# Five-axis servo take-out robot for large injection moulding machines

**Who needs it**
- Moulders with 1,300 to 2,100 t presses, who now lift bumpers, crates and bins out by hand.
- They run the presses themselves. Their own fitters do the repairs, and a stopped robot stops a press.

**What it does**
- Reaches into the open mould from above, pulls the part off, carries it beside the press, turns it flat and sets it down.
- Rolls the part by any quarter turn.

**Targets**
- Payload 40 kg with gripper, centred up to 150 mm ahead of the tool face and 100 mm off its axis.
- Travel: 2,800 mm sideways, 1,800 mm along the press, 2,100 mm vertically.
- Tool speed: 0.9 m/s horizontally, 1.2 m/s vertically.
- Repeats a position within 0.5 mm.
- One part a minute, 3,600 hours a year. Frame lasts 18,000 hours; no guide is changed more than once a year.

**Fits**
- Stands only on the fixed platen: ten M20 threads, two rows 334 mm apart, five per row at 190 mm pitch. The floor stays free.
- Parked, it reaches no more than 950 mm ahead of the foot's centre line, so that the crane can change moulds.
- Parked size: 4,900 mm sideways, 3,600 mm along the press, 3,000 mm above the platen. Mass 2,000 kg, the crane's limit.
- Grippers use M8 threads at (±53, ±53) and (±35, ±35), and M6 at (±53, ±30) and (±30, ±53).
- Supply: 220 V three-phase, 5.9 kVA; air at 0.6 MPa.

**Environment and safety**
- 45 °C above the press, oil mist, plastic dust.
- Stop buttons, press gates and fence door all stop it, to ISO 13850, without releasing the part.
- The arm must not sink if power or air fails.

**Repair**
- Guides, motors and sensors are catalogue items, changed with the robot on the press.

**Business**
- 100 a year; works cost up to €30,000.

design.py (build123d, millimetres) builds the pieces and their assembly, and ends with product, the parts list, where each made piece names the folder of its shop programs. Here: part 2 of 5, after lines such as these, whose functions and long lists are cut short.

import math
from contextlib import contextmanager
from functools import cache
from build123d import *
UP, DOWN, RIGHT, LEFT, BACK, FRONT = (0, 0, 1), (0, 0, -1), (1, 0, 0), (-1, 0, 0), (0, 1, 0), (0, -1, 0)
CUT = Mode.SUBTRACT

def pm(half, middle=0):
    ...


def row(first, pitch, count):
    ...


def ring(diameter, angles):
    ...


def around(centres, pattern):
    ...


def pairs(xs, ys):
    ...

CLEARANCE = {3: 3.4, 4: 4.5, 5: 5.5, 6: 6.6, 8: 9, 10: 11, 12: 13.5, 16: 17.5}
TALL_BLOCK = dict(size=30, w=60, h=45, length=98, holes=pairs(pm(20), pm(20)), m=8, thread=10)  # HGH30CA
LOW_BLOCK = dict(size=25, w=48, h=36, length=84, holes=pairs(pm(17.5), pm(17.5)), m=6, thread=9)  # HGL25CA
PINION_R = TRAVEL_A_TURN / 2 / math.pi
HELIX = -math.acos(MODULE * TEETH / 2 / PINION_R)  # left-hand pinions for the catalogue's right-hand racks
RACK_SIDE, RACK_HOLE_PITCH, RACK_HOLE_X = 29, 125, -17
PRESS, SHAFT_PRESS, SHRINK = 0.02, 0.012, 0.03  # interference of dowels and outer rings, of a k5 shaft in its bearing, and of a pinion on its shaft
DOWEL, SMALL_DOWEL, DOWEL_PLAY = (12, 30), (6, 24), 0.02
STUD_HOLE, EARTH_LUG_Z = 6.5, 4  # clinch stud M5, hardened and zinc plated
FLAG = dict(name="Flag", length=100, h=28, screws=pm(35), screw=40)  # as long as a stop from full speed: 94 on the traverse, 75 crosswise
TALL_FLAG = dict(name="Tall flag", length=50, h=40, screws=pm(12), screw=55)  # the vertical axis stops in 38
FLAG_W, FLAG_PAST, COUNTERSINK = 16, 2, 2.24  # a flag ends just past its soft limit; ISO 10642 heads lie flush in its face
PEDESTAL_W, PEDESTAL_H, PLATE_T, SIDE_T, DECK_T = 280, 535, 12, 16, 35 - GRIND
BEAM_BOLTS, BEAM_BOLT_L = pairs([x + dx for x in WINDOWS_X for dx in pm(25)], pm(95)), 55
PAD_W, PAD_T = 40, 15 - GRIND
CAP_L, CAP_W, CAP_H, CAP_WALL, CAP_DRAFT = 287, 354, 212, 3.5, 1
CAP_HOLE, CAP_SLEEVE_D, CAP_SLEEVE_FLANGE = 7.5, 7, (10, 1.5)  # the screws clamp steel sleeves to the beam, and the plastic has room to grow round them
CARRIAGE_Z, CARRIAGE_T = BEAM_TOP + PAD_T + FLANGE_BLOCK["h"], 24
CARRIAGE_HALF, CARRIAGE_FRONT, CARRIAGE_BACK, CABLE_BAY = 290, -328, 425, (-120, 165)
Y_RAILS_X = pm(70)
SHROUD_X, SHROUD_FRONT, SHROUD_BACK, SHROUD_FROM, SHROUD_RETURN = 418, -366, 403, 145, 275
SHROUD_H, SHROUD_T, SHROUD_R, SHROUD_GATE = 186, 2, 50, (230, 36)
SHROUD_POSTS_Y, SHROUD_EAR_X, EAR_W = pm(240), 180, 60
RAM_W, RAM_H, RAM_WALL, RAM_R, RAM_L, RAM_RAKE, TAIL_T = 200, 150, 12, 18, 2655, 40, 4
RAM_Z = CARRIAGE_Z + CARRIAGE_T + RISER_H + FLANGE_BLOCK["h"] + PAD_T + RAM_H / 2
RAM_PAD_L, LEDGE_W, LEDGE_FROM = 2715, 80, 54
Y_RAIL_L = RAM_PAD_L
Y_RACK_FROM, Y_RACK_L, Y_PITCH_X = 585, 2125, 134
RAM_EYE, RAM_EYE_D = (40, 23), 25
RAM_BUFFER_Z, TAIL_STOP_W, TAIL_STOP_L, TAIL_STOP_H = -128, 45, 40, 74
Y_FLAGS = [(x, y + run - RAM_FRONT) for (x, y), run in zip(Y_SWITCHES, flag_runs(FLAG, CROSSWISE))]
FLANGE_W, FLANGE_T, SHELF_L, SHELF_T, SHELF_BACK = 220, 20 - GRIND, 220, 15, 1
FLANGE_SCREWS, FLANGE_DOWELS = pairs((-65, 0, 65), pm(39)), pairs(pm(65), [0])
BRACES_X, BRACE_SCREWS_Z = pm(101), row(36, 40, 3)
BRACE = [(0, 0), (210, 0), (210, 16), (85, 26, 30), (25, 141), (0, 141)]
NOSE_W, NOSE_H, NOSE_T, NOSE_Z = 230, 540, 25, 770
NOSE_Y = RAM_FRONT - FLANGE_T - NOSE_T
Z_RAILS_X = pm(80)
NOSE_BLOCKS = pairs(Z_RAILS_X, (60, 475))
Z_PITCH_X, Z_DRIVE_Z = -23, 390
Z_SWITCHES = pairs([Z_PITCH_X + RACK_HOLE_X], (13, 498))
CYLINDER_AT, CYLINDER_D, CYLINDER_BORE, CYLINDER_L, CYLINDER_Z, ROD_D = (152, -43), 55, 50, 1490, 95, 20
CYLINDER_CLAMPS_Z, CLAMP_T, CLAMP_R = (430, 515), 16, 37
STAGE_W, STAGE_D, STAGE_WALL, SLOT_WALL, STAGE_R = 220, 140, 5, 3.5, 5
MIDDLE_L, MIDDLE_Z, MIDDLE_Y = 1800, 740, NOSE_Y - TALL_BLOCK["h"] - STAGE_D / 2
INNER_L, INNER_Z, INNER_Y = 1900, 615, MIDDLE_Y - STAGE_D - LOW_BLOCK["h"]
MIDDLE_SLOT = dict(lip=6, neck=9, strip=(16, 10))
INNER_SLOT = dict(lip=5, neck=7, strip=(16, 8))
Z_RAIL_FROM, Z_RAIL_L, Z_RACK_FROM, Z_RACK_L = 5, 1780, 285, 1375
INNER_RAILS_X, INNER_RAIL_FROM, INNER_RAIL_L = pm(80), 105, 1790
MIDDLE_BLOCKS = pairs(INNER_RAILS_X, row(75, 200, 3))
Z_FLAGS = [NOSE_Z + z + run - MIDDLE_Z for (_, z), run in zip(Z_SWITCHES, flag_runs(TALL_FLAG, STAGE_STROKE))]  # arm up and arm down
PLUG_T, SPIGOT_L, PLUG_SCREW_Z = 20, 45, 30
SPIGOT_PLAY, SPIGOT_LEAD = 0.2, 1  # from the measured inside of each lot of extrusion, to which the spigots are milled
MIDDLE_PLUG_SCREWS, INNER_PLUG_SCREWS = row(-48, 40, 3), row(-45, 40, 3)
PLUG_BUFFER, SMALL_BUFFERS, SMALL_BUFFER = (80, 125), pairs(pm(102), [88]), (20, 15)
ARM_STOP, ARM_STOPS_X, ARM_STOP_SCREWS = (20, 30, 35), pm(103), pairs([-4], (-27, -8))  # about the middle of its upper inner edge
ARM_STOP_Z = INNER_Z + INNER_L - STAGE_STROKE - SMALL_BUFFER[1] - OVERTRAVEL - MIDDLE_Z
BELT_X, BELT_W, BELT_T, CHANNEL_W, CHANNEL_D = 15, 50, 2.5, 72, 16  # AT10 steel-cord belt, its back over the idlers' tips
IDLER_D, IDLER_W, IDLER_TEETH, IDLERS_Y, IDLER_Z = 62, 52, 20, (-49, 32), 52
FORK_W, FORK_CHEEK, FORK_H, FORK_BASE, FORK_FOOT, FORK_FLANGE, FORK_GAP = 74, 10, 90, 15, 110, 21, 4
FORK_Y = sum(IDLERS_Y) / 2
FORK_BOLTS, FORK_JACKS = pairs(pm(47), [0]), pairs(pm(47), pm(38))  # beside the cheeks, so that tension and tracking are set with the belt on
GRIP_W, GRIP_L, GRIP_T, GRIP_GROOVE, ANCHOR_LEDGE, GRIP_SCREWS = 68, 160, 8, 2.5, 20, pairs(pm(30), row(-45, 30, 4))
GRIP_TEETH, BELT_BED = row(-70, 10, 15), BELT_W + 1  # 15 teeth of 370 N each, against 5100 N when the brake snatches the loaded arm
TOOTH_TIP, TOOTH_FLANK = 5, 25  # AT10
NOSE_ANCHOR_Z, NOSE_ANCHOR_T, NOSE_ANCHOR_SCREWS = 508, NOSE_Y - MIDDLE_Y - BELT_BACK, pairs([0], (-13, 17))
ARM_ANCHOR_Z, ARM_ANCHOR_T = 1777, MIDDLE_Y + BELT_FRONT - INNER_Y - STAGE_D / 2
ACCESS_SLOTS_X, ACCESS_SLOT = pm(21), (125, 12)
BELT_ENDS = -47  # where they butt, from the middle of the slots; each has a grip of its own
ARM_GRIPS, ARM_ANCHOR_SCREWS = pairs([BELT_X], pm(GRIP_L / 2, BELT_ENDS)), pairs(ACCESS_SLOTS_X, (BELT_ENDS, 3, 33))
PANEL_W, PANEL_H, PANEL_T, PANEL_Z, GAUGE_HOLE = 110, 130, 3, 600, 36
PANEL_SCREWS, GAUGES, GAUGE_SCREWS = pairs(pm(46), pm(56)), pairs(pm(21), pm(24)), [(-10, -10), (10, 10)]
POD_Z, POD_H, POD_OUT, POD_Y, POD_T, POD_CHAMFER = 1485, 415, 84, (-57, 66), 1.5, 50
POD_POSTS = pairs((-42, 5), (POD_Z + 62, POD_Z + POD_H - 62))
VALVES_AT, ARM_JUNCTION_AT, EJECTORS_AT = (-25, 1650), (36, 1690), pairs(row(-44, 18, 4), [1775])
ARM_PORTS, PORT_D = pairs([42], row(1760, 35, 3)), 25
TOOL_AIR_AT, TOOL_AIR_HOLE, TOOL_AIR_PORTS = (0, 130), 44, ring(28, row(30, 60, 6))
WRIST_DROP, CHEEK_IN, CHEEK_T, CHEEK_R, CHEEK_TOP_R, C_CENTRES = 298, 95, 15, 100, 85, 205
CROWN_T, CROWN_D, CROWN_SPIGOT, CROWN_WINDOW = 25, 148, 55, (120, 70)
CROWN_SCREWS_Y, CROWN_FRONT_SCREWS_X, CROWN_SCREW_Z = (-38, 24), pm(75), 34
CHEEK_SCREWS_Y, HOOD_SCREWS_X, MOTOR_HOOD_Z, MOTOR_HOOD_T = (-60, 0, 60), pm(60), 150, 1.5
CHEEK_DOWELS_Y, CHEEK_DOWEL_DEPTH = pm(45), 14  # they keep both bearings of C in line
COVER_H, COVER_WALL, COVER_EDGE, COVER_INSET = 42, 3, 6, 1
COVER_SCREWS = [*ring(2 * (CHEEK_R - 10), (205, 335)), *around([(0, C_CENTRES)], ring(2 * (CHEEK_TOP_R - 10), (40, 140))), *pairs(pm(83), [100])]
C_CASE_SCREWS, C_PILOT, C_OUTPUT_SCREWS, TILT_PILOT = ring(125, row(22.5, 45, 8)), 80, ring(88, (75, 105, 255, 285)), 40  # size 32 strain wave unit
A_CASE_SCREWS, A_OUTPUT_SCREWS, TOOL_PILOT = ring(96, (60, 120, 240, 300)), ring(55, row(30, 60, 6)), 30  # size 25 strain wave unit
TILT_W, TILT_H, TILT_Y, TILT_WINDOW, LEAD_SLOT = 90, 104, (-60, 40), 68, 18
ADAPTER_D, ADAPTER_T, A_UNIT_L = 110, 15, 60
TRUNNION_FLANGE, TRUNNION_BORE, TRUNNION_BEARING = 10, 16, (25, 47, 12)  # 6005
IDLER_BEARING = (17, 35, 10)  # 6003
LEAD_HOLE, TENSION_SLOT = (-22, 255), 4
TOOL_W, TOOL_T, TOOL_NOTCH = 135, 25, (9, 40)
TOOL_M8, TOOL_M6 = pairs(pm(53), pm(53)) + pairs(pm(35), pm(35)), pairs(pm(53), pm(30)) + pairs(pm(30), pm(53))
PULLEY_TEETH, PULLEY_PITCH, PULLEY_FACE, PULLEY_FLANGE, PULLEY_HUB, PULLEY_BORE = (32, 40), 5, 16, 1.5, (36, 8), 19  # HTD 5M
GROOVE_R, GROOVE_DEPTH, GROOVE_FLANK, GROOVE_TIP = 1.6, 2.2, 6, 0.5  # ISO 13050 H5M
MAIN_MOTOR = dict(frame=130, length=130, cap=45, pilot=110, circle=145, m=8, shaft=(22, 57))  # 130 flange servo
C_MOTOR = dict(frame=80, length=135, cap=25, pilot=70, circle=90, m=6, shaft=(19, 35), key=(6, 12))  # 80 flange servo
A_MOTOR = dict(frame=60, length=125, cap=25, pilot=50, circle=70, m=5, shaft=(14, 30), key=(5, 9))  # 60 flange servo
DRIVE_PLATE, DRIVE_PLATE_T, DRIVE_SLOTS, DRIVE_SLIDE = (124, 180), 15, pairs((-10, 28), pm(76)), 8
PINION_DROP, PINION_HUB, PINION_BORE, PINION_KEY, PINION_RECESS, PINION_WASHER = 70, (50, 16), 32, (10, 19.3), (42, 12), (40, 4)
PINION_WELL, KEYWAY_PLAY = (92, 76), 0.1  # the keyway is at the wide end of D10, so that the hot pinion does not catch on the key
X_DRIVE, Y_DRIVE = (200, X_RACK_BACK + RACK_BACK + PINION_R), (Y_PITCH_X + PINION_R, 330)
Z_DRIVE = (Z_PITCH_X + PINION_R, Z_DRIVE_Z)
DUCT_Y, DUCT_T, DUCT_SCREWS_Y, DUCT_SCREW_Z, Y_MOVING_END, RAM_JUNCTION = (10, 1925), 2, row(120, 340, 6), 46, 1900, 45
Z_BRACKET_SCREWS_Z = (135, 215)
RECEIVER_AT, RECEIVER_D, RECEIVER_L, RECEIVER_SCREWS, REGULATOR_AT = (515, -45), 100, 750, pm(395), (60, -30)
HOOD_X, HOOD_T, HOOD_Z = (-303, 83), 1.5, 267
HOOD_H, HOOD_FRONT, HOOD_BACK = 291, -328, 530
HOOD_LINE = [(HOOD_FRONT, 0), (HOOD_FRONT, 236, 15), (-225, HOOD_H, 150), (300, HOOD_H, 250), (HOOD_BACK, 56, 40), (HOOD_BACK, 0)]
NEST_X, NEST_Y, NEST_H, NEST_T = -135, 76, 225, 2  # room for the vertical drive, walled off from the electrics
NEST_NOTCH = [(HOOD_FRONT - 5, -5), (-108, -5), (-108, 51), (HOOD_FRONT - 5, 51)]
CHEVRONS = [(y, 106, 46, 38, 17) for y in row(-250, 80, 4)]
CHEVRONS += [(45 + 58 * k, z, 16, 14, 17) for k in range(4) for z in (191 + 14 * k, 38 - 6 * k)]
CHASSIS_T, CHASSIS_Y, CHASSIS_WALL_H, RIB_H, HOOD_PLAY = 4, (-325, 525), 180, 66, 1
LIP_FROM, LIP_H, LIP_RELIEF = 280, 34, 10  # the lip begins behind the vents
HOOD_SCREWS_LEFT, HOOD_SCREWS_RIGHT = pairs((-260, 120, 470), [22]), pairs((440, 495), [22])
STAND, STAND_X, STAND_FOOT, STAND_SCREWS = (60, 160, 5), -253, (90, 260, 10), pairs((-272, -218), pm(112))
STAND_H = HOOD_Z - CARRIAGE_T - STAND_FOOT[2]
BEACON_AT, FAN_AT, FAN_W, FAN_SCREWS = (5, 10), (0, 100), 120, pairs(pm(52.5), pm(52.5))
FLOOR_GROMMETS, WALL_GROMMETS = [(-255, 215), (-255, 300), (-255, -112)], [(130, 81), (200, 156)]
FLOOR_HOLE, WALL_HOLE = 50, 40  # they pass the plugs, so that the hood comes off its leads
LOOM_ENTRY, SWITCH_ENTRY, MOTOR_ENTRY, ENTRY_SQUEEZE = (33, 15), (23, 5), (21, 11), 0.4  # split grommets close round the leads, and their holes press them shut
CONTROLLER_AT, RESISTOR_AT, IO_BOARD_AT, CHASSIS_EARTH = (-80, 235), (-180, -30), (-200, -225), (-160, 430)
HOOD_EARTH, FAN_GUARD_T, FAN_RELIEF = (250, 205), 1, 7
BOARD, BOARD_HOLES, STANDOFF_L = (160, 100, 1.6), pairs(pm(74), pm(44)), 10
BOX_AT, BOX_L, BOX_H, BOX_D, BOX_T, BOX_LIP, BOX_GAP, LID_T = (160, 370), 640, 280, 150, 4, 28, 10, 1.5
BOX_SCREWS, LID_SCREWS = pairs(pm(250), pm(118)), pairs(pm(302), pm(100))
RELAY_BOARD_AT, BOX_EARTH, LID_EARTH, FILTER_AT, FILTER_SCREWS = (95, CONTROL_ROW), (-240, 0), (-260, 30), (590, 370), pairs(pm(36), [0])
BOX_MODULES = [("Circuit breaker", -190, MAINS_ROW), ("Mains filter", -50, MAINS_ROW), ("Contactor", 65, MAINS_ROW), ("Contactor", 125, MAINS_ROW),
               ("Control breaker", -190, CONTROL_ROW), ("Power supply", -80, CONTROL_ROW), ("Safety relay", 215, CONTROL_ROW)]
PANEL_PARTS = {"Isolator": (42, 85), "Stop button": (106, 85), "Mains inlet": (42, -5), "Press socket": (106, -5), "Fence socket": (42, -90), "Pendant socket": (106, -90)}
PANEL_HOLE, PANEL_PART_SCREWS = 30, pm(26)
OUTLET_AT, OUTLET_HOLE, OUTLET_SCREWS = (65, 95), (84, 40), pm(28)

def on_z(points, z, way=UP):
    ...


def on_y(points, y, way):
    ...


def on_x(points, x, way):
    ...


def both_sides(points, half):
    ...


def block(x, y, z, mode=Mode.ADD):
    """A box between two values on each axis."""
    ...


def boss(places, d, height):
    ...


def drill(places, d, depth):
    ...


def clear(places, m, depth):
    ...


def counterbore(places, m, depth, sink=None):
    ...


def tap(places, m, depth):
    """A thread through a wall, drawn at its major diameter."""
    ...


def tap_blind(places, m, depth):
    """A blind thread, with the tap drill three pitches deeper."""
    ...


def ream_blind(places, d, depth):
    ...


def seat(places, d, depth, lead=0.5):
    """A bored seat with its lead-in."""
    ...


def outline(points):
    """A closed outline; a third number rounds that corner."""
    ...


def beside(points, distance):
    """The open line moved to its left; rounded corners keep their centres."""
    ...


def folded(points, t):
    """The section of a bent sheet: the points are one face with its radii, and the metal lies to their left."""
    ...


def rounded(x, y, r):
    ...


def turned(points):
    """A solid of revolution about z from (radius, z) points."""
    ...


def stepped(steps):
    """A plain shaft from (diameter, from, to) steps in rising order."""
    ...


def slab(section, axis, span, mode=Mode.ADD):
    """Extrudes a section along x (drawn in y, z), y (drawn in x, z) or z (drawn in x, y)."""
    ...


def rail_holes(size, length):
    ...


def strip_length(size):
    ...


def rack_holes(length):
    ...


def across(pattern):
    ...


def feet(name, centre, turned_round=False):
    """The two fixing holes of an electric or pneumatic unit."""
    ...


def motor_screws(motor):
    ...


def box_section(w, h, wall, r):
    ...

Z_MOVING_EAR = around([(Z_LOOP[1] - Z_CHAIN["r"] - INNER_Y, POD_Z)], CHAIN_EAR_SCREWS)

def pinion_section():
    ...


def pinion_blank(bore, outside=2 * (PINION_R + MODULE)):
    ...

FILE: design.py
@cache
def make_pinion():  # left-hand helical; shrunk on at 150 C, which alone carries 470 N m, and keyed to DIN 6885
    top = RACK_SIDE + PINION_HUB[1]
    teeth = Solid.extrude_linear_with_rotation(pinion_section(), (0, 0, 0), (0, 0, RACK_SIDE), math.degrees(RACK_SIDE * math.tan(HELIX) / PINION_R))
    with BuildPart() as part:
        add(teeth)
        drill(on_z([(0, 0)], RACK_SIDE), PINION_HUB[0], RACK_SIDE)
        add(pinion_blank(PINION_BORE, PINION_HUB[0] + 4))
        block((0, PINION_KEY[1]), pm((PINION_KEY[0] + KEYWAY_PLAY) / 2), (0, top), CUT)
    return part.part


@cache
def make_pinion_washer():
    d, t = PINION_WASHER
    with BuildPart() as part:
        add(turned([(4.5, 0), (d / 2 - 0.5, 0), (d / 2, 0.5), (d / 2, t), (4.5, t)]))
    return part.part


SHROUD_LINE = [(SHROUD_RETURN, SHROUD_BACK), (SHROUD_X, SHROUD_BACK, SHROUD_R), (SHROUD_X, SHROUD_FRONT, SHROUD_R), (SHROUD_FROM, SHROUD_FRONT)]


@cache
def make_shroud():
    with BuildPart() as part:
        slab(folded(SHROUD_LINE, SHROUD_T), "z", (0, SHROUD_H))
        slab(rounded(pm(SHROUD_GATE[0] / 2), pm(SHROUD_GATE[1]), 8), "x", (SHROUD_X, SHROUD_X + SHROUD_T), CUT)  # passes over the end stop
        clear(on_x(pairs(SHROUD_POSTS_Y, [CARRIAGE_T / 2]), SHROUD_X, LEFT) + on_y([(SHROUD_EAR_X, CARRIAGE_T / 2)], SHROUD_FRONT, BACK), 6, SHROUD_T)
    return part.part


@cache
def make_shroud_lid():
    gap = MAIN_MOTOR["frame"] / 2 + 5
    x, near, far, corner = X_DRIVE[0] + gap, round(X_DRIVE[1]) - gap, round(X_DRIVE[1]) + gap, Y_DRIVE[1] - DRIVE_PLATE[1] / 2 - 5
    rim = beside(SHROUD_LINE, SHROUD_T)
    with BuildPart() as part:
        slab(outline([*rim, (SHROUD_FROM, near), (x, near, 8), (x, far, 8), (SHROUD_FROM, far), (SHROUD_FROM, corner), (240, corner, 8), (240, rim[0][1])]), "z", (0, SHROUD_T))
    return part.part


# ================================================================ Enclosure
@cache
def make_stand_foot():
    w, length, t = STAND_FOOT
    with BuildPart() as part:
        slab(rounded((-CARRIAGE_HALF - STAND_X, w - CARRIAGE_HALF - STAND_X), pm(length / 2), 8), "z", (0, t))
        clear(on_z([(x - STAND_X, y) for x, y in STAND_SCREWS], t), 8, t)
        drill(on_z([(0, 0)], t), 20, t)  # vent
    return part.part


@cache
def make_stand():
    with BuildPart() as part:
        slab(box_section(*STAND, 2 * STAND[2]), "z", (0, STAND_H))
    return part.part


IO_BOARD_HOLES = around([IO_BOARD_AT], across(BOARD_HOLES))


@cache
def make_chassis():
    (left, right), (front, back), t = HOOD_X, CHASSIS_Y, CHASSIS_T
    with BuildPart() as part:
        slab(folded([(left, CHASSIS_WALL_H), (left, 0, 2 * t), (right, 0, 2 * t), (right, LIP_H)], t), "y", CHASSIS_Y)
        slab(outline([(NEST_X, front), (right, front), (right, LIP_FROM), (right - LIP_RELIEF, LIP_FROM), (right - LIP_RELIEF, NEST_Y), (NEST_X, NEST_Y)]), "z", (0, LIP_H), CUT)
        slab(outline([(back, 50), (back, CHASSIS_WALL_H), (back - CHASSIS_WALL_H + 50, CHASSIS_WALL_H)]), "x", (left, left + t), CUT)
        drill(on_x([FAN_AT], left, LEFT), FAN_W - 6, t)
        drill(on_z(FLOOR_GROMMETS, t), FLOOR_HOLE, t)
        drill(on_z(IO_BOARD_HOLES, t), 4.2, t)
        drill(on_z([CHASSIS_EARTH], t), STUD_HOLE, t)
        tap(on_z(feet("Drive controller", CONTROLLER_AT) + feet("Braking resistor", RESISTOR_AT), t) + on_x(around([FAN_AT], FAN_SCREWS), left, LEFT), 4, t)
        tap(on_x(HOOD_SCREWS_LEFT, left, LEFT) + on_x(HOOD_SCREWS_RIGHT, right, RIGHT), 4, t)
    return part.part


@cache
def make_chassis_rib():  # carries the floor across from the stand, and is the back wall of the nest
    left, right, t = HOOD_X[0] + CHASSIS_T, HOOD_X[1] - HOOD_PLAY, CHASSIS_T
    with BuildPart() as part:
        slab(outline([(left + 6, t), (right, t), (right, NEST_H + NEST_T), (NEST_X - 2 * t, NEST_H + NEST_T), (NEST_X - 2 * t, RIB_H, 12), (left, RIB_H), (left, t + 6)]), "y", (0, t))
    return part.part


@cache
def make_nest_cover():
    with BuildPart() as part:
        slab(folded([(NEST_X, CHASSIS_T), (NEST_X, NEST_H, NEST_T), (HOOD_X[1] - HOOD_PLAY, NEST_H)], NEST_T), "y", (CHASSIS_Y[0], NEST_Y))
    return part.part


@cache
def make_hood_roof():
    with BuildPart() as part:
        slab(folded(HOOD_LINE[::-1], HOOD_T), "x", HOOD_X)
        block((NEST_X, HOOD_X[1]), (HOOD_FRONT, HOOD_FRONT + HOOD_T), (0, NEST_H), CUT)
        drill(on_z([BEACON_AT], HOOD_H), CLEARANCE[12], HOOD_T)
    return part.part


@cache
def make_hood_right():
    with BuildPart() as part:
        with BuildSketch(Plane.YZ):
            add(outline(HOOD_LINE))
            add(outline(NEST_NOTCH), mode=CUT)
            for y, z, back, half, stroke in CHEVRONS:  # vents
                add(outline([(y, z), (y + back, z - half), (y + back + stroke / 2, z - half), (y + stroke, z), (y + back + stroke / 2, z + half), (y + back, z + half)]), mode=CUT)
        extrude(amount=HOOD_T)
        clear(on_x(HOOD_SCREWS_RIGHT, HOOD_T, RIGHT), 4, HOOD_T)
        drill(on_x(WALL_GROMMETS, HOOD_T, RIGHT), WALL_HOLE, HOOD_T)
    return part.part


@cache
def make_hood_left():
    with BuildPart() as part:
        with BuildSketch(Plane.YZ):
            add(outline(HOOD_LINE))
            with Locations(*around([FAN_AT], pairs(row(-42, 12, 8), [0]))):
                SlotOverall(90, 7, rotation=90, mode=CUT)
        extrude(amount=-HOOD_T)
        clear(on_x(HOOD_SCREWS_LEFT, 0, RIGHT), 4, HOOD_T)
        drill(on_x([HOOD_EARTH], 0, RIGHT), STUD_HOLE, HOOD_T)
        drill(on_x(around([FAN_AT], FAN_SCREWS), 0, RIGHT), FAN_RELIEF, HOOD_T)  # clears the tips of the fan's screws
    return part.part


def board():
    with BuildPart() as part:
        slab(rounded(pm(BOARD[0] / 2), pm(BOARD[1] / 2), 3), "z", (0, BOARD[2]))
        drill(on_z(BOARD_HOLES, BOARD[2]), 3.2, BOARD[2])
    return part.part


@cache
def make_io_board():
    return board()


@cache
def make_relay_board():
    return board()


# ================================================================ Supply box
@cache
def make_supply_box():
    half, r = BOX_L / 2, 2 * BOX_T
    with BuildPart() as part:
        slab(folded([(BOX_LIP - half, BOX_D), (-half, BOX_D, r), (-half, 0, r), (half, 0, r), (half, BOX_D, r), (half - BOX_LIP, BOX_D)], BOX_T), "z", pm(BOX_H / 2))
        clear(on_y(BOX_SCREWS, 0, FRONT), 6, BOX_T)
        drill(on_y(around([RELAY_BOARD_AT], BOARD_HOLES), 0, FRONT), 4.2, BOX_T)
        drill(on_y([BOX_EARTH], 0, FRONT), STUD_HOLE, BOX_T)
        drill(on_x(PANEL_PARTS.values(), -half, LEFT), PANEL_HOLE, BOX_T)
        slab(rounded(pm(OUTLET_HOLE[0] / 2, OUTLET_AT[0]), pm(OUTLET_HOLE[1] / 2, OUTLET_AT[1]), 3), "x", (half - BOX_T, half), CUT)
        tap(on_y([p for name, x, z in BOX_MODULES for p in feet(name, (x, z))], 0, FRONT) + on_y(LID_SCREWS, BOX_D, BACK), 4, BOX_T)
        tap(on_x(around(PANEL_PARTS.values(), pairs([0], PANEL_PART_SCREWS)), -half, LEFT) + on_x(around([OUTLET_AT], pairs([0], OUTLET_SCREWS)), half, RIGHT), 4, BOX_T)
    return part.part


@cache
def make_supply_lid():
    half = BOX_H / 2 + LID_T
    with BuildPart() as part:
        slab(folded([(0, half), (BOX_D, half, LID_T), (BOX_D, -half, LID_T), (0, -half)], LID_T), "x", pm(BOX_L / 2))
        clear(on_y(LID_SCREWS, BOX_D, FRONT), 4, LID_T)
        drill(on_y([LID_EARTH], BOX_D, FRONT), STUD_HOLE, LID_T)
        with BuildSketch(Plane.XZ.offset(-BOX_D)):  # vents
            with Locations(*pairs(row(-220, 20, 23), pm(85))):
                SlotOverall(50, 4, rotation=90)
        extrude(amount=-LID_T, mode=CUT)
    return part.part


# ================================================================ Ram
@cache
def make_ram():
    rake, top = RAM_H / 2 * math.tan(math.radians(RAM_RAKE)), RAM_H / 2
    with BuildPart() as part:
        slab(box_section(RAM_W, RAM_H, RAM_WALL, RAM_R), "y", (0, RAM_L + rake))
        slab(outline([(RAM_L + rake, -top), (RAM_L + rake, top), (RAM_L - rake, top)]), "x", pm(RAM_W), CUT)
        drill(on_x([RAM_EYE], RAM_W / 2, RIGHT), RAM_EYE_D, RAM_WALL)
        tap(on_x(pairs(DUCT_SCREWS_Y, [DUCT_SCREW_Z]) + around([RECEIVER_AT], pairs(RECEIVER_SCREWS, [0])), -RAM_W / 2, LEFT), 6, RAM_WALL)
        tap(on_x(feet("Balance regulator", REGULATOR_AT, True), -RAM_W / 2, LEFT), 4, RAM_WALL)
        drill(on_x([REGULATOR_AT], -RAM_W / 2, LEFT), 14, RAM_WALL)  # the balance hose crosses inside
    return part.part


@cache
def make_tail_plate():
    with BuildPart() as part:
        with BuildSketch():
            RectangleRounded(RAM_W - 8, round(RAM_H / math.cos(math.radians(RAM_RAKE))) - 10, RAM_R)
        extrude(amount=TAIL_T)
    return part.part


Y_RAIL_SCREWS = rail_holes(30, Y_RAIL_L)


@cache
def make_ram_pad():  # ground on the ram, in one holding with the ledge
    with BuildPart() as part:
        block(pm(PAD_W / 2), (0, RAM_PAD_L), (-PAD_T, 0))
        tap(on_z(pairs([0], Y_RAIL_SCREWS), 0), 8, PAD_T)
    return part.part


@cache
def make_ram_ledge():  # carries the right rail below and the rack above
    with BuildPart() as part:
        block((LEDGE_FROM, LEDGE_FROM + LEDGE_W), (0, RAM_PAD_L), (-PAD_T, 0))
        tap(on_z(pairs([Y_RAILS_X[1]], Y_RAIL_SCREWS) + [(Y_PITCH_X + RACK_HOLE_X, Y_RACK_FROM + y) for y in rack_holes(Y_RACK_L)], 0), 8, PAD_T)
        tap(on_z(around(Y_FLAGS, pairs([0], FLAG["screws"])), 0), 6, PAD_T)
    return part.part


@cache
def make_ram_flange():  # ground with the braces, square to the pads
    half, top, waist, low = FLANGE_W / 2, RAM_H / 2, -RAM_H / 2 - PAD_T, RAM_BUFFER_Z - 22
    with BuildPart() as part:
        slab(outline([(-half, top), (-half, waist), (-24, waist, 10), (-24, low, 10), (24, low, 10), (24, waist, 10), (half, waist), (half, top)]), "y", (-FLANGE_T, 0))
        tap(on_y(FLANGE_SCREWS, 0, BACK), 12, FLANGE_T)
        drill(on_y(FLANGE_DOWELS, 0, BACK), DOWEL[0] - PRESS, FLANGE_T)
        tap(on_y([(0, RAM_BUFFER_Z)], 0, BACK), 10, FLANGE_T)
    return part.part


@cache
def make_shelf():
    with BuildPart() as part:
        slab(outline([(-FLANGE_W / 2, SHELF_BACK), (FLANGE_W / 2, SHELF_BACK), (FLANGE_W / 2, SHELF_L, 8), (-FLANGE_W / 2, SHELF_L, 8)]), "z", (0, SHELF_T))
    return part.part


def brace_blank(stock):
    with BuildPart() as part:
        slab(outline([(y or -stock, *rest) for y, *rest in BRACE]), "x", pm(PLATE_T / 2))
    return part.part


@cache
def make_nose_brace():
    with BuildPart() as part:
        add(brace_blank(0))
        tap_blind(on_y(pairs([0], BRACE_SCREWS_Z), 0, FRONT), 6, 14)
    return part.part


@cache
def make_tail_stop():  # welded on, since it keeps the ram in its blocks; they slide past it on both sides
    with BuildPart() as part:
        block(pm(TAIL_STOP_W / 2), pm(TAIL_STOP_L / 2), (-TAIL_STOP_H, 0))
        tap_blind(on_y([(0, RAM_BUFFER_Z + RAM_H / 2)], -TAIL_STOP_L / 2, FRONT), 10, 16)
    return part.part


# ================================================================ Nose
NOSE_BLOCK_SCREWS = around(NOSE_BLOCKS, TALL_BLOCK["holes"])
NOSE_FLANGE_SCREWS, NOSE_DOWELS = (around([(0, RAM_Z - NOSE_Z)], pattern) for pattern in (FLANGE_SCREWS, FLANGE_DOWELS))
NOSE_BRACE_SCREWS = pairs(BRACES_X, [RAM_Z + RAM_H / 2 + SHELF_T - NOSE_Z + z for z in BRACE_SCREWS_Z])
NOSE_BELT_SCREWS = around([(BELT_X, NOSE_ANCHOR_Z)], NOSE_ANCHOR_SCREWS)


@cache
def make_nose_plate():
    t = NOSE_T
    with BuildPart() as part:
        with BuildSketch(Plane.XZ):
            with Locations((0, NOSE_H / 2)):
                RectangleRounded(NOSE_W, NOSE_H, 5)
            with Locations((Z_DRIVE[0] + DRIVE_SLIDE / 2, Z_DRIVE[1])):
                SlotOverall(*PINION_WELL, mode=CUT)
        extrude(amount=-t)
        counterbore(on_y(NOSE_BLOCK_SCREWS, t, BACK), 8, t)
        counterbore(on_y(NOSE_BELT_SCREWS, t, BACK), 10, t)
        drill(on_y(NOSE_DOWELS, t, BACK), DOWEL[0] + DOWEL_PLAY, t)
        counterbore(on_y(NOSE_FLANGE_SCREWS, 0, FRONT), 12, t)
        counterbore(on_y(NOSE_BRACE_SCREWS, 0, FRONT), 6, t)
        tap(on_y(around([Z_DRIVE], DRIVE_SLOTS), t, BACK), 10, t)
        tap(on_y(Z_SWITCHES, t, BACK), 12, t)  # M12 x 1
        tap_blind(on_x(pairs([t / 2], CYLINDER_CLAMPS_Z), NOSE_W / 2, RIGHT), 8, 18)
        tap_blind(on_x(pairs([t / 2], Z_BRACKET_SCREWS_Z), -NOSE_W / 2, LEFT), 6, 14)
    return part.part


CLAMP_FOOT, CLAMP_LUG, CLAMP_SLIT = 15, (11, 52), 3


CLAMP_EDGE, CLAMP_PLATE = NOSE_W / 2 - CYLINDER_AT[0], -CYLINDER_AT[1]


def clamp_outline():
    """About the cylinder's axis: a ring with a lug, and a foot for the edge of the nose plate."""
    edge, plate, (half, reach) = CLAMP_EDGE, CLAMP_PLATE, CLAMP_LUG
    with BuildSketch() as shape:
        Circle(CLAMP_R)
        add(rounded((edge, edge + CLAMP_FOOT), (0, plate + NOSE_T), 0))
        add(outline([(-half, 0), (-half, -reach), (half, -reach), (half, 0)]))
        fillet([v for v in shape.vertices() if abs(math.hypot(v.X, v.Y) - CLAMP_R) < 0.01 and abs(v.Y) > 20], 6.5)
    return shape.sketch


@cache
def make_cylinder_clamp():
    edge, plate, (half, reach) = CLAMP_EDGE, CLAMP_PLATE, CLAMP_LUG
    with BuildPart() as part:
        with BuildSketch():
            add(clamp_outline())
            Circle(CYLINDER_D / 2, mode=CUT)
            with Locations((0, -reach)):
                Rectangle(CLAMP_SLIT, reach, align=(Align.CENTER, Align.MIN), mode=CUT)
        extrude(amount=CLAMP_T / 2, both=True)
        clear(on_x([(plate + NOSE_T / 2, 0)], edge, LEFT), 8, CLAMP_FOOT)
        clear(on_x([(8 - reach, 0)], half, RIGHT), 5, half)
        tap(on_x([(8 - reach, 0)], -half, LEFT), 5, half)
    return part.part


# ================================================================ Telescope
def slot_depth(slot):
    return slot["lip"] + slot["strip"][1] + 1


def stage_section(slots_x, slot, channel=None):
    """An extruded box whose back wall carries T-slots for nut strips, and a channel for the belt."""
    back, depth, half, wall = STAGE_D / 2, slot_depth(slot), slot["strip"][0] / 2 + 0.2, STAGE_WALL
    with BuildSketch() as section:
        RectangleRounded(STAGE_W, STAGE_D, STAGE_R)
        Rectangle(STAGE_W - 2 * wall, STAGE_D - 2 * wall, mode=CUT)
        for x in slots_x:
            add(rounded(pm(half + SLOT_WALL, x), (back - depth - wall, back), 0))
        if channel:
            add(rounded((slots_x[1], channel[1] + wall), (back - depth - wall, back), 0))
            add(rounded(channel, (back - CHANNEL_D, back), 0), mode=CUT)
        for x in slots_x:
            add(rounded(pm(half, x), (back - depth, back - slot["lip"]), 0), mode=CUT)
            add(rounded(pm(slot["neck"] / 2, x), (back - depth, back), 0), mode=CUT)
    return section.sketch


def middle_section():
    return stage_section([Z_RAILS_X[0], Z_PITCH_X + RACK_HOLE_X, Z_RAILS_X[1]], MIDDLE_SLOT, pm(CHANNEL_W / 2, BELT_X))


def inner_section():
    return stage_section(INNER_RAILS_X, INNER_SLOT)


MIDDLE_BLOCK_SCREWS = around(MIDDLE_BLOCKS, LOW_BLOCK["holes"])
MIDDLE_STOP_SCREWS = [(x + math.copysign(1, x) * dx, ARM_STOP_Z + dz) for x in ARM_STOPS_X for dx, dz in ARM_STOP_SCREWS]
MIDDLE_SIDE_SCREWS = pairs(MIDDLE_PLUG_SCREWS, (PLUG_SCREW_Z, MIDDLE_L - PLUG_SCREW_Z))
INNER_TOP_SCREWS, INNER_LOW_SCREWS = pairs(INNER_PLUG_SCREWS, [INNER_L - PLUG_SCREW_Z]), pairs(CROWN_SCREWS_Y, [CROWN_SCREW_Z])
POD_UNITS = [("Valve island", VALVES_AT), ("Arm junction", ARM_JUNCTION_AT), *[("Vacuum ejector", p) for p in EJECTORS_AT]]


@cache
def make_middle_stage():
    with BuildPart() as part:
        slab(middle_section(), "z", (0, MIDDLE_L))
        clear(on_y(MIDDLE_BLOCK_SCREWS + MIDDLE_STOP_SCREWS, -STAGE_D / 2, FRONT) + both_sides(MIDDLE_SIDE_SCREWS, STAGE_W / 2), 6, STAGE_WALL)
        drill(on_y(MIDDLE_BLOCK_SCREWS + MIDDLE_STOP_SCREWS, STAGE_D / 2, BACK), 11, STAGE_WALL)  # key holes
    return part.part


@cache
def make_inner_stage():
    back, side, wall = STAGE_D / 2, -STAGE_W / 2, STAGE_WALL
    with BuildPart() as part:
        slab(inner_section(), "z", (0, INNER_L))
        clear(both_sides(INNER_TOP_SCREWS + INNER_LOW_SCREWS, -side) + on_y(around([(0, ARM_ANCHOR_Z)], ARM_ANCHOR_SCREWS), back, BACK), 6, wall)
        tap(on_x([p for name, centre in POD_UNITS + [("Tool air outlet", TOOL_AIR_AT)] for p in feet(name, centre)], side, LEFT), 4, wall)
        tap(on_x(POD_POSTS + Z_MOVING_EAR, side, LEFT), 5, wall)
        drill(on_x(ARM_PORTS, side, LEFT), PORT_D, wall)
        drill(on_x([TOOL_AIR_AT], side, LEFT), TOOL_AIR_HOLE, wall)
        clear(on_y(pairs(CROWN_FRONT_SCREWS_X, [CROWN_SCREW_Z]), -back, FRONT), 6, wall)
        tap(on_y(around([(0, PANEL_Z)], PANEL_SCREWS), -back, FRONT), 4, wall)
        drill(on_y(around([(0, PANEL_Z)], GAUGES), -back, FRONT), GAUGE_HOLE, wall)
        with BuildSketch(Plane.XZ.offset(back)):  # a key reaches the belt anchor through these
            with Locations(*pairs(ACCESS_SLOTS_X, [ARM_ANCHOR_Z])):
                SlotOverall(*ACCESS_SLOT, rotation=90)
        extrude(amount=-wall, mode=CUT)
    return part.part


@cache
def make_arm_stop():  # what the arm cap's buffers land on
    w, reach, h = ARM_STOP
    with BuildPart() as part:
        block(pm(w / 2), (-reach, 0), (-h, 0))
        tap(on_y(ARM_STOP_SCREWS, 0, BACK), 6, reach)
    return part.part


def nut_strip(slot, length, holes, m):
    w, t = slot["strip"]
    with BuildPart() as part:
        block(pm(w / 2), (-t, 0), (0, length))
        tap(on_y(pairs([0], holes), 0, BACK), m, t)
    return part.part


@cache
def make_rail_strip():
    return nut_strip(MIDDLE_SLOT, strip_length(30), rail_holes(30, strip_length(30)), 8)


@cache
def make_inner_strip():
    return nut_strip(INNER_SLOT, strip_length(25), rail_holes(25, strip_length(25)), 6)

@cache
def make_rack_strip():
    with BuildPart() as part:
        add(nut_strip(MIDDLE_SLOT, Z_RAIL_L, [Z_RACK_FROM - Z_RAIL_FROM + z for z in rack_holes(Z_RACK_L)], 8))
        tap(on_y([(0, z + dz - Z_RAIL_FROM) for z in Z_FLAGS for dz in TALL_FLAG["screws"]], 0, BACK), 6, MIDDLE_SLOT["strip"][1])
    return part.part


@cache
def spigot(depth, reach):
    """What enters the end of a stage, clear of T-slots of that depth; it reaches from z = 0, up or down."""
    with BuildPart() as part:
        slab(rounded(pm(STAGE_W / 2 - STAGE_WALL - SPIGOT_PLAY), (STAGE_WALL + SPIGOT_PLAY - STAGE_D / 2, STAGE_D / 2 - STAGE_WALL - depth - 1), 4), "z", sorted((0, reach)))
        chamfer(part.faces().sort_by(Axis.Z)[-1 if reach > 0 else 0].edges(), SPIGOT_LEAD)
    return part.part


def middle_plug(way, ear):
    """way: 1 for the lower plug, whose spigot points up, -1 for the upper. ear: the outline behind the right rail."""
    half, back = STAGE_W / 2, STAGE_D / 2
    (left, right), notch = pm(CHANNEL_W / 2, BELT_X), back - CHANNEL_D - STAGE_WALL  # the nose's grip passes through
    fork = [(BELT_X + x, FORK_Y + y) for x, y in FORK_BOLTS]
    with BuildPart() as part:
        slab(outline([(-half, -back, STAGE_R), (half, -back, STAGE_R), *ear, (right, notch, 7), (left, notch, 7), (left, back), (-half, back, STAGE_R)]), "z", sorted((0, -way * PLUG_T)))
        add(spigot(slot_depth(MIDDLE_SLOT), way * SPIGOT_L))
        slab(rounded(pm(78), (-52, 35), 12), "z", sorted((0, way * SPIGOT_L)), CUT)
        tap_blind(both_sides(pairs(MIDDLE_PLUG_SCREWS, [way * PLUG_SCREW_Z]), half - STAGE_WALL - SPIGOT_PLAY), 6, 14)
        tap(on_z(fork, 0, (0, 0, way)), 8, PLUG_T)
        tap(on_z([PLUG_BUFFER], 0, (0, 0, way)), 10, PLUG_T)
    return part.part


ROD_AT = (CYLINDER_AT[0], NOSE_Y + CYLINDER_AT[1] - MIDDLE_Y)
BUFFER_EAR = [(STAGE_W / 2, PLUG_BUFFER[1] + 22, 10), (BELT_X + CHANNEL_W / 2, PLUG_BUFFER[1] + 22, 10)]


@cache
def make_upper_plug():
    return middle_plug(-1, BUFFER_EAR)


@cache
def make_lower_plug():
    (x, y), half = ROD_AT, STAGE_W / 2
    with BuildPart() as part:
        add(middle_plug(1, [(half, y - 26, 11), (x + 26, y - 26, 20), (x + 26, y + 26, 20), (half, y + 26, 11), *BUFFER_EAR]))
        tap(on_z([ROD_AT], 0), 16, PLUG_T)
    return part.part


@cache
def make_arm_cap():
    half, back, (x, y) = STAGE_W / 2, STAGE_D / 2, SMALL_BUFFERS[1]
    right = [(half, -back, STAGE_R), (half, y + 12, 5), (x - 16, y + 12, 5), (x - 16, back, 7)]
    with BuildPart() as part:
        slab(outline(right + [(-u, v, r) for u, v, r in right[::-1]]), "z", (0, PLUG_T))
        add(spigot(slot_depth(INNER_SLOT), -SPIGOT_L))
        slab(rounded(pm(78), (-54, 40), 12), "z", (-SPIGOT_L, 0), CUT)
        tap_blind(both_sides(pairs(INNER_PLUG_SCREWS, [-PLUG_SCREW_Z]), half - STAGE_WALL - SPIGOT_PLAY), 6, 14)
        tap(on_z(SMALL_BUFFERS, PLUG_T), 6, PLUG_T)
    return part.part


FORK_AXLES = [(y - FORK_Y, IDLER_Z) for y in IDLERS_Y]


@cache
def make_idler_fork():
    half, reach = FORK_W / 2, IDLERS_Y[1] - FORK_Y + IDLER_D / 2 + 7
    with BuildPart() as part:
        slab(outline([(-FORK_FOOT / 2, 0), (FORK_FOOT / 2, 0), (reach, 35, 8), (reach, FORK_H - 16, 8), (reach - 16, FORK_H, 8), (16 - reach, FORK_H, 8), (-reach, FORK_H - 16, 8), (-reach, 35, 8)]), "x", pm(half))
        block(pm(half + FORK_FLANGE), pm(FORK_FOOT / 2), (0, FORK_BASE))
        block(pm(half - FORK_CHEEK), pm(reach), (FORK_BASE, FORK_H), CUT)
        clear(both_sides(FORK_AXLES, half), 8, FORK_CHEEK)
        clear(on_z(FORK_BOLTS, FORK_BASE), 8, FORK_BASE)
        tap(on_z(FORK_JACKS, FORK_BASE), 8, FORK_BASE)  # tension screws
    return part.part


def idler_section():
    r, step = IDLER_D / 2, 360 / IDLER_TEETH
    corners = ((r, -0.12), (r, 0.12), (r - 2.5, 0.21), (r - 2.5, 0.79))
    return [ring(2 * radius, [a + part * step])[0] for a in row(0, step, IDLER_TEETH) for radius, part in corners]


@cache
def make_idler():  # from AT10 toothed bar
    _, outside, width = IDLER_BEARING
    with BuildPart() as part:
        slab(outline(idler_section()), "z", pm(IDLER_W / 2))
        drill(on_z([(0, 0)], IDLER_W / 2), outside - 4, IDLER_W)
        seat(on_z([(0, 0)], IDLER_W / 2) + on_z([(0, 0)], -IDLER_W / 2, DOWN), outside - PRESS, width)
    return part.part


AXLE_HALF, AXLE_SHOULDER, AXLE_THREAD = FORK_W / 2 - FORK_CHEEK, IDLER_W / 2 - IDLER_BEARING[2], 13


def axle_blank():
    r = (IDLER_BEARING[0] + SHAFT_PRESS) / 2
    half = [(0, AXLE_HALF), (r - 0.5, AXLE_HALF), (r, AXLE_HALF - 0.5), (r, AXLE_SHOULDER), (11, AXLE_SHOULDER)]
    return turned(half + [(radius, -z) for radius, z in half[::-1]])


@cache
def make_idler_axle():
    with BuildPart() as part:
        add(axle_blank())
        tap_blind(on_z([(0, 0)], AXLE_HALF) + on_z([(0, 0)], -AXLE_HALF, DOWN), 8, AXLE_THREAD)
    return part.part


@cache
def make_belt_grip():  # its grooves have the AT10 tooth's form
    with BuildPart() as part:
        block(pm(GRIP_W / 2), pm(GRIP_L / 2), (-GRIP_T, 0))
        with BuildSketch():
            with Locations(*pairs([0], GRIP_TEETH)):
                SlotCenterToCenter(BELT_BED, TOOTH_TIP + 2 * GRIP_GROOVE * math.tan(math.radians(TOOTH_FLANK)))
        extrude(amount=-GRIP_GROOVE, taper=TOOTH_FLANK, mode=CUT)
        tap(on_z(GRIP_SCREWS, 0), 4, GRIP_T)
    return part.part


@cache
def make_nose_anchor():
    with BuildPart() as part:
        block(pm(GRIP_W / 2), (0, NOSE_ANCHOR_T), pm(GRIP_L / 2))
        block(pm(BELT_BED / 2), (0, BELT_T), pm(GRIP_L / 2), CUT)  # the grip seats on metal beside the belt
        clear(on_y(GRIP_SCREWS, NOSE_ANCHOR_T, BACK), 4, NOSE_ANCHOR_T)
        for x in pm(GRIP_W / 2 - 2):  # ledges for the heads
            block(pm(9, x), (NOSE_ANCHOR_T - ANCHOR_LEDGE, NOSE_ANCHOR_T), pm(GRIP_L / 2), CUT)
        tap_blind(on_y(NOSE_ANCHOR_SCREWS, NOSE_ANCHOR_T, BACK), 10, 24)
    return part.part


@cache
def make_arm_anchor():
    with BuildPart() as part:
        block((-30, BELT_X + GRIP_W / 2 + 3), (-ARM_ANCHOR_T, 0), pm(GRIP_L, BELT_ENDS))
        block(pm(BELT_BED / 2, BELT_X), (-BELT_T, 0), pm(GRIP_L, BELT_ENDS), CUT)
        counterbore(on_y(around(ARM_GRIPS, GRIP_SCREWS), -ARM_ANCHOR_T, FRONT), 4, ARM_ANCHOR_T, 9)
        tap_blind(on_y(ARM_ANCHOR_SCREWS, -ARM_ANCHOR_T, FRONT), 6, 17)
    return part.part


@cache
def make_gauge_panel():
    with BuildPart() as part:
        slab(rounded(pm(PANEL_W / 2), pm(PANEL_H / 2), 8), "y", (-PANEL_T, 0))
        clear(on_y(PANEL_SCREWS, 0, BACK), 4, PANEL_T)
        clear(on_y(around(GAUGES, GAUGE_SCREWS), 0, BACK), 3, PANEL_T)
        drill(on_y(GAUGES, 0, BACK), 12, PANEL_T)
    return part.part


@cache
def make_valve_pod():
    (front, back), out, c = POD_Y, -POD_OUT, POD_CHAMFER
    with BuildPart() as part:
        slab(folded([(0, front), (out, front, POD_T), (out, back, POD_T), (0, back)], POD_T), "z", (0, POD_H))
        for z, way in ((0, 1), (POD_H, -1)):
            slab(outline([(out - 5, z), (out + c + 8, z), (out + 8, z + way * c), (out - 5, z + way * c)]), "y", (front - 5, back + 5), CUT)
        clear(on_x([(y, z - POD_Z) for y, z in POD_POSTS], out, RIGHT), 5, POD_T)
    return part.part


# ================================================================ Wrist
CHEEK_SCREWS, CHEEK_DOWELS = (pairs(ys, [WRIST_DROP - CROWN_T / 2]) for ys in (CHEEK_SCREWS_Y, CHEEK_DOWELS_Y))
C_MOTOR_SCREWS = around([(0, C_CENTRES)], motor_screws(C_MOTOR))


@cache
def make_wrist_crown():
    face = STAGE_WALL + SPIGOT_PLAY
    with BuildPart() as part:
        block(pm(CHEEK_IN), pm(CROWN_D / 2), (-CROWN_T, 0))
        add(spigot(slot_depth(INNER_SLOT), CROWN_SPIGOT))
        slab(rounded(pm(CROWN_WINDOW[0] / 2), pm(CROWN_WINDOW[1] / 2, -5), 12), "z", (-CROWN_T, CROWN_SPIGOT), CUT)
        tap_blind(both_sides(INNER_LOW_SCREWS, STAGE_W / 2 - face) + on_y(pairs(CROWN_FRONT_SCREWS_X, [CROWN_SCREW_Z]), face - STAGE_D / 2, FRONT), 6, 14)
        tap_blind(both_sides(pairs(CHEEK_SCREWS_Y, [-CROWN_T / 2]), CHEEK_IN), 8, 20)
        ream_blind(both_sides(pairs(CHEEK_DOWELS_Y, [-CROWN_T / 2]), CHEEK_IN), SMALL_DOWEL[0] - PRESS, CHEEK_DOWEL_DEPTH + 2)
        hood = pairs(HOOD_SCREWS_X, [-CROWN_T / 2])
        tap_blind(on_y(hood, -CROWN_D / 2, FRONT) + on_y(hood, CROWN_D / 2, BACK), 4, 9)
    return part.part


def egg(inset):
    """The outline of the belt cover: a circle about C, a smaller one about its motor, and their tangents."""
    big, small = CHEEK_R - inset, CHEEK_TOP_R - inset
    lean = math.degrees(math.asin((big - small) / C_CENTRES))
    (a, b), (c, d) = ring(2 * big, (lean, 180 - lean)), around([(0, C_CENTRES)], ring(2 * small, (180 - lean, lean)))
    with BuildSketch() as shape:
        with BuildLine():
            ThreePointArc(b, (0, -big), a)
            Line(a, d)
            ThreePointArc(d, (0, C_CENTRES + small), c)
            Line(c, b)
        make_face()
    return shape.sketch


def cheek_outline():
    with BuildSketch() as shape:
        add(egg(0))
        add(outline([(-CHEEK_TOP_R, C_CENTRES), (CHEEK_TOP_R, C_CENTRES), (CHEEK_TOP_R, WRIST_DROP, 5), (-CHEEK_TOP_R, WRIST_DROP, 5)]))
    return shape.sketch


@cache
def make_drive_cheek():
    with BuildPart() as part:
        with BuildSketch(Plane.YZ):
            add(cheek_outline())
            with Locations((0, C_CENTRES)):  # the motor slides to tension the belt
                SlotCenterToCenter(TENSION_SLOT, C_MOTOR["pilot"] + 0.2, rotation=90, mode=CUT)
            with Locations(*C_MOTOR_SCREWS):
                SlotCenterToCenter(TENSION_SLOT, CLEARANCE[6], rotation=90, mode=CUT)
        extrude(amount=CHEEK_T)
        seat(on_x([(0, 0)], 0, LEFT), C_PILOT, CHEEK_T, 1)
        counterbore(on_x(C_CASE_SCREWS, CHEEK_T, RIGHT), 6, CHEEK_T)
        counterbore(on_x(CHEEK_SCREWS, CHEEK_T, RIGHT), 8, CHEEK_T)
        drill(on_x(CHEEK_DOWELS, CHEEK_T, RIGHT), SMALL_DOWEL[0] + DOWEL_PLAY, CHEEK_T)
        tap(on_x(COVER_SCREWS, CHEEK_T, RIGHT), 4, CHEEK_T)
    return part.part


@cache
def make_idle_cheek():
    _, outside, width = TRUNNION_BEARING
    with BuildPart() as part:
        slab(cheek_outline(), "x", (-CHEEK_T, 0))
        drill(on_x([(0, 0)], 0, RIGHT), outside - 6, CHEEK_T)
        seat(on_x([(0, 0)], 0, RIGHT), outside, width)  # H7: it slips over the standing outer ring, so that no press force passes the balls
        drill(on_x([LEAD_HOLE], 0, RIGHT), PORT_D, CHEEK_T)  # leads of the A motor
        counterbore(on_x(CHEEK_SCREWS, -CHEEK_T, LEFT), 8, CHEEK_T)
        drill(on_x(CHEEK_DOWELS, 0, RIGHT), SMALL_DOWEL[0] + DOWEL_PLAY, CHEEK_T)
    return part.part


@cache
def make_belt_cover():
    inside = egg(COVER_INSET + COVER_WALL)
    with BuildPart() as part:
        slab(egg(COVER_INSET), "x", (0, COVER_H))
        fillet(part.faces().sort_by(Axis.X)[-1].edges(), COVER_EDGE)
        with BuildSketch(Plane.YZ) as room:
            add(inside)
            with Locations(*COVER_SCREWS):
                Circle(8, mode=CUT)
            fillet([v for v in room.vertices() if inside.wire().distance_to(v) < 0.01 and min(math.dist((v.X, v.Y), p) for p in COVER_SCREWS) < 8.01], 6.5)
        extrude(amount=COVER_H - COVER_WALL - 1, mode=CUT)
        counterbore(on_x(COVER_SCREWS, COVER_H, RIGHT), 4, COVER_H, 12)
    return part.part


@cache
def make_motor_hood():
    half = CROWN_D / 2
    with BuildPart() as part:
        slab(folded([(half, WRIST_DROP - 1), (half, MOTOR_HOOD_Z, 3), (-half, MOTOR_HOOD_Z, 3), (-half, WRIST_DROP - 1)], MOTOR_HOOD_T), "x", pm(CHEEK_IN - 0.5))
        screws = pairs(HOOD_SCREWS_X, [WRIST_DROP - CROWN_T / 2])
        clear(on_y(screws, half, FRONT) + on_y(screws, -half, BACK), 4, MOTOR_HOOD_T)
        with BuildSketch(Plane.XY.offset(MOTOR_HOOD_Z)):  # vents
            with Locations(*pairs(row(-70, 20, 8), [0])):
                SlotOverall(100, 8, rotation=90)
        extrude(amount=-MOTOR_HOOD_T, mode=CUT)
    return part.part


def tilt_section():
    with BuildSketch() as section:
        RectangleRounded(TILT_W, TILT_H, 3)
        RectangleRounded(TILT_WINDOW, TILT_WINDOW, 9, mode=CUT)
    return section.sketch


@cache
def make_tilting_body():
    half, wall = TILT_W / 2, (TILT_W - TILT_WINDOW) / 2
    with BuildPart() as part:
        slab(tilt_section(), "y", TILT_Y)
        seat(both_sides([(0, 0)], half), TILT_PILOT, wall)
        block((-half, wall - half), (0, TILT_Y[1]), pm(LEAD_SLOT / 2), CUT)  # way for the leads
        clear(on_x(C_OUTPUT_SCREWS, half, RIGHT), 8, TILT_W)
        tap_blind(on_y(A_CASE_SCREWS, TILT_Y[0], FRONT), 6, 17)
    return part.part


@cache
def make_trunnion():  # hollow for the leads
    bore, width = TRUNNION_BEARING[0] + SHAFT_PRESS, TRUNNION_BEARING[2]
    shoulder, r, pilot = CHEEK_IN - TILT_W / 2, TRUNNION_BORE / 2, TILT_PILOT / 2 - 0.02
    with BuildPart() as part:
        add(turned([(r + 2, -3), (pilot - 0.5, -3), (pilot, -2.5), (pilot, 0), (TILT_H / 2, 0), (TILT_H / 2, TRUNNION_FLANGE), (15, TRUNNION_FLANGE, 3), (15, shoulder), (bore / 2, shoulder),
                    (bore / 2, shoulder + width - 0.5), (bore / 2 - 0.5, shoulder + width), (r + 1, shoulder + width), (r, shoulder + width - 1), (r, -1)]))
        clear(on_z(C_OUTPUT_SCREWS, TRUNNION_FLANGE), 8, TRUNNION_FLANGE)
    return part.part


@cache
def make_roll_adapter():
    r, bore, t = ADAPTER_D / 2, A_MOTOR["pilot"] / 2, ADAPTER_T
    with BuildPart() as part:
        add(turned([(bore + 0.5, 0), (r - 1, 0), (r, 1), (r, t - 1), (r - 1, t), (bore + 0.5, t), (bore, t - 0.5), (bore, 0.5)]))
        tap(on_z(motor_screws(A_MOTOR), t), 5, t)
        clear(on_z(A_CASE_SCREWS, t), 6, t)
    return part.part


@cache
def make_tool_plate():
    depth, r = TOOL_NOTCH
    with BuildPart() as part:
        with BuildSketch():
            RectangleRounded(TOOL_W, TOOL_W, 10)
            with PolarLocations(TOOL_W / 2 + r - depth, 4):
                Circle(r, mode=CUT)
        extrude(amount=TOOL_T)
        seat(on_z([(0, 0)], 0, DOWN), TOOL_PILOT, TOOL_T)
        counterbore(on_z(A_OUTPUT_SCREWS, TOOL_T), 6, TOOL_T)
        tap_blind(on_z(TOOL_M8, TOOL_T), 8, 17)
        tap_blind(on_z(TOOL_M6, TOOL_T), 6, 15)
    return part.part


def pulley_r(teeth):
    return teeth * PULLEY_PITCH / 2 / math.pi - 0.57


def pulley_blank(teeth):
    (hub_d, hub_l), r, bore = PULLEY_HUB, pulley_r(teeth), PULLEY_BORE / 2
    back = -PULLEY_FLANGE - hub_l
    return turned([(bore + 0.5, back), (hub_d / 2, back), (hub_d / 2, -PULLEY_FLANGE), (r + 3, -PULLEY_FLANGE), (r + 3, 0), (r, 0), (r, PULLEY_FACE),
                   (bore + 0.5, PULLEY_FACE), (bore, PULLEY_FACE - 0.5), (bore, back + 0.5)])


SET_SCREW_Z = -PULLEY_FLANGE - PULLEY_HUB[1] / 2


def pulley_section(teeth):
    """Each gap is a narrow V with a round bottom and rounded tips; the first lies on +x."""
    r, flank = pulley_r(teeth), math.radians(GROOVE_FLANK)
    apex = r - GROOVE_DEPTH + GROOVE_R - GROOVE_R / math.sin(flank)
    mouth = math.degrees(flank - math.asin(apex * math.sin(flank) / r))
    corners = ((r, -mouth, GROOVE_TIP), (apex, 0, GROOVE_R), (r, mouth, GROOVE_TIP))
    return outline([(*ring(2 * radius, [a + turn])[0], rounding) for a in row(0, 360 / teeth, teeth) for radius, turn, rounding in corners])


def pulley(teeth):
    key_w, key_top = C_MOTOR["key"]
    with BuildPart() as part:
        add(pulley_blank(teeth))
        with BuildSketch():
            Circle(pulley_r(teeth) + 1)
            add(pulley_section(teeth), mode=CUT)
        extrude(amount=PULLEY_FACE, mode=CUT)
        block((0, key_top + 0.3), pm(key_w / 2), (-20, PULLEY_FACE), CUT)
        tap(on_y([(0, SET_SCREW_Z)], PULLEY_HUB[0] / 2, BACK), 5, PULLEY_HUB[0] / 2)
    return part.part


@cache
def make_motor_pulley():
    return pulley(PULLEY_TEETH[0])


@cache
def make_reducer_pulley():
    return pulley(PULLEY_TEETH[1])


# ================================================================ Bought: fasteners and bearings
CAP_HEADS = {3: (5.5, 2.5), 4: (7, 3), 5: (8.5, 4), 6: (10, 5), 8: (13, 6), 10: (16, 8), 12: (18, 10)}  # head and key
BUTTON_HEADS = {4: (7.6, 2.2, 2.5), 5: (9.5, 2.75, 3), 6: (10.5, 3.3, 4), 8: (14, 4.4, 5)}  # head, height and key


def hexagon(flats, span, mode=Mode.ADD):
    slab(outline(ring(flats / math.cos(math.pi / 6), row(0, 60, 6))), "z", span, mode)


def shank(m, length):
    return [(m / 2, 0), (m / 2, 0.6 - length), (m / 2 - 0.6, -length), (0, -length)]


@cache
def make_cap_screw(m, length):
    head, key = CAP_HEADS[m]
    with BuildPart() as part:
        add(turned([(0, m), (head / 2 - m / 10, m), (head / 2, 0.9 * m), (head / 2, 0), *shank(m, length)]))
        hexagon(key, (0.45 * m, m), CUT)
    return part.part


@cache
def make_button_screw(m, length):
    head, height, key = BUTTON_HEADS[m]
    with BuildPart() as part:
        add(turned([(0, height), (0.3 * head, height), (0.45 * head, 0.4 * height), (head / 2, 0.15 * height), (head / 2, 0), *shank(m, length)]))
        hexagon(key * 0.9, (0.4 * height, height), CUT)
    return part.part


@cache
def make_countersunk_screw(m, length):
    head = COUNTERSINK * m / 2
    with BuildPart() as part:
        add(turned([(0, 0), (head, 0), (m / 2, m / 2 - head), *shank(m, length)[1:]]))
        hexagon(BUTTON_HEADS[m][2], (-0.4 * m, 0), CUT)
    return part.part


@cache
def make_set_screw(m, length):
    with BuildPart() as part:
        add(turned([(0, 0), *shank(m, length)]))
        hexagon(m / 2, (-0.4 * length, 0), CUT)
    return part.part


@cache
def make_beam_bolt():
    with BuildPart() as part:
        add(turned([(0, 0), *shank(16, BEAM_BOLT_L)]))
        hexagon(24, (0, 10))
    return part.part


@cache
def make_nut(m, flats, height):
    with BuildPart() as part:
        hexagon(flats, (0, height))
        tap(on_z([(0, 0)], height), m, height)
    return part.part


@cache
def make_sleeve(bore, outside, length):
    with BuildPart() as part:
        boss([Pos()], outside, length)
        drill(on_z([(0, 0)], length), bore, length)
    return part.part


@cache
def make_cap_sleeve():
    d, t = CAP_SLEEVE_FLANGE
    with BuildPart() as part:
        add(stepped([(CAP_SLEEVE_D, -CAP_WALL, 0), (d, 0, t)]))
        clear(on_z([(0, 0)], t), 5, CAP_WALL + t)
    return part.part


@cache
def make_dowel(d, length):
    with BuildPart() as part:
        boss([Pos()], d, length)
        chamfer(part.edges().filter_by(GeomType.CIRCLE), d / 10)
    return part.part


def make_bearing_ring(bearing, inner):
    bore, outside, width = bearing
    split = bore + 0.32 * (outside - bore)
    return make_sleeve(bore, split, width) if inner else make_sleeve(split + 0.1, outside, width)


@cache
def make_buffer(d, length, m, stud):
    with BuildPart() as part:
        add(turned([(0, length), (d / 2, length, d / 8), (d / 2, 0), *shank(m, stud)]))
    return part.part


def hexagon_spacer(flats, length, male, stud_length, female):
    with BuildPart() as part:
        hexagon(flats, (0, length))
        add(turned([(0, 0), *shank(male, stud_length)]))
        tap(on_z([(0, 0)], length), female, 14)
    return part.part


@cache
def make_pod_post():
    return hexagon_spacer(10, POD_OUT, 5, 6, 5)


@cache
def make_shroud_post():
    return hexagon_spacer(17, SHROUD_X - CARRIAGE_HALF, 10, 15, 6)


@cache
def make_earth_stud():  # with its serrated washer, ring lug and nut
    with BuildPart() as part:
        add(stepped([(STUD_HOLE + PRESS, -1.4, 0), (11, 0, 3), (9, 3, 5), (5, 5, 14)]))
        block((0, 16), pm(2.5), pm(1, EARTH_LUG_Z))
        hexagon(8, (5, 9))
    return part.part


@cache
def make_grommet(hole, sheet, entry=None):
    r = hole / 2
    bore, neck = (0, r + ENTRY_SQUEEZE / 2) if entry else (r - 4, r)
    with BuildPart() as part:
        add(turned([(bore, -sheet - 2), (r, -sheet - 2), (r + 1, -sheet), (neck, -sheet), (neck, 0), (r + 4, 0), (r + 3, 2), (bore, 2)]))
        if entry:
            with BuildSketch(Plane.XY.offset(2)):
                SlotOverall(*entry, rotation=90)
            extrude(amount=-sheet - 4, mode=CUT)
    return part.part
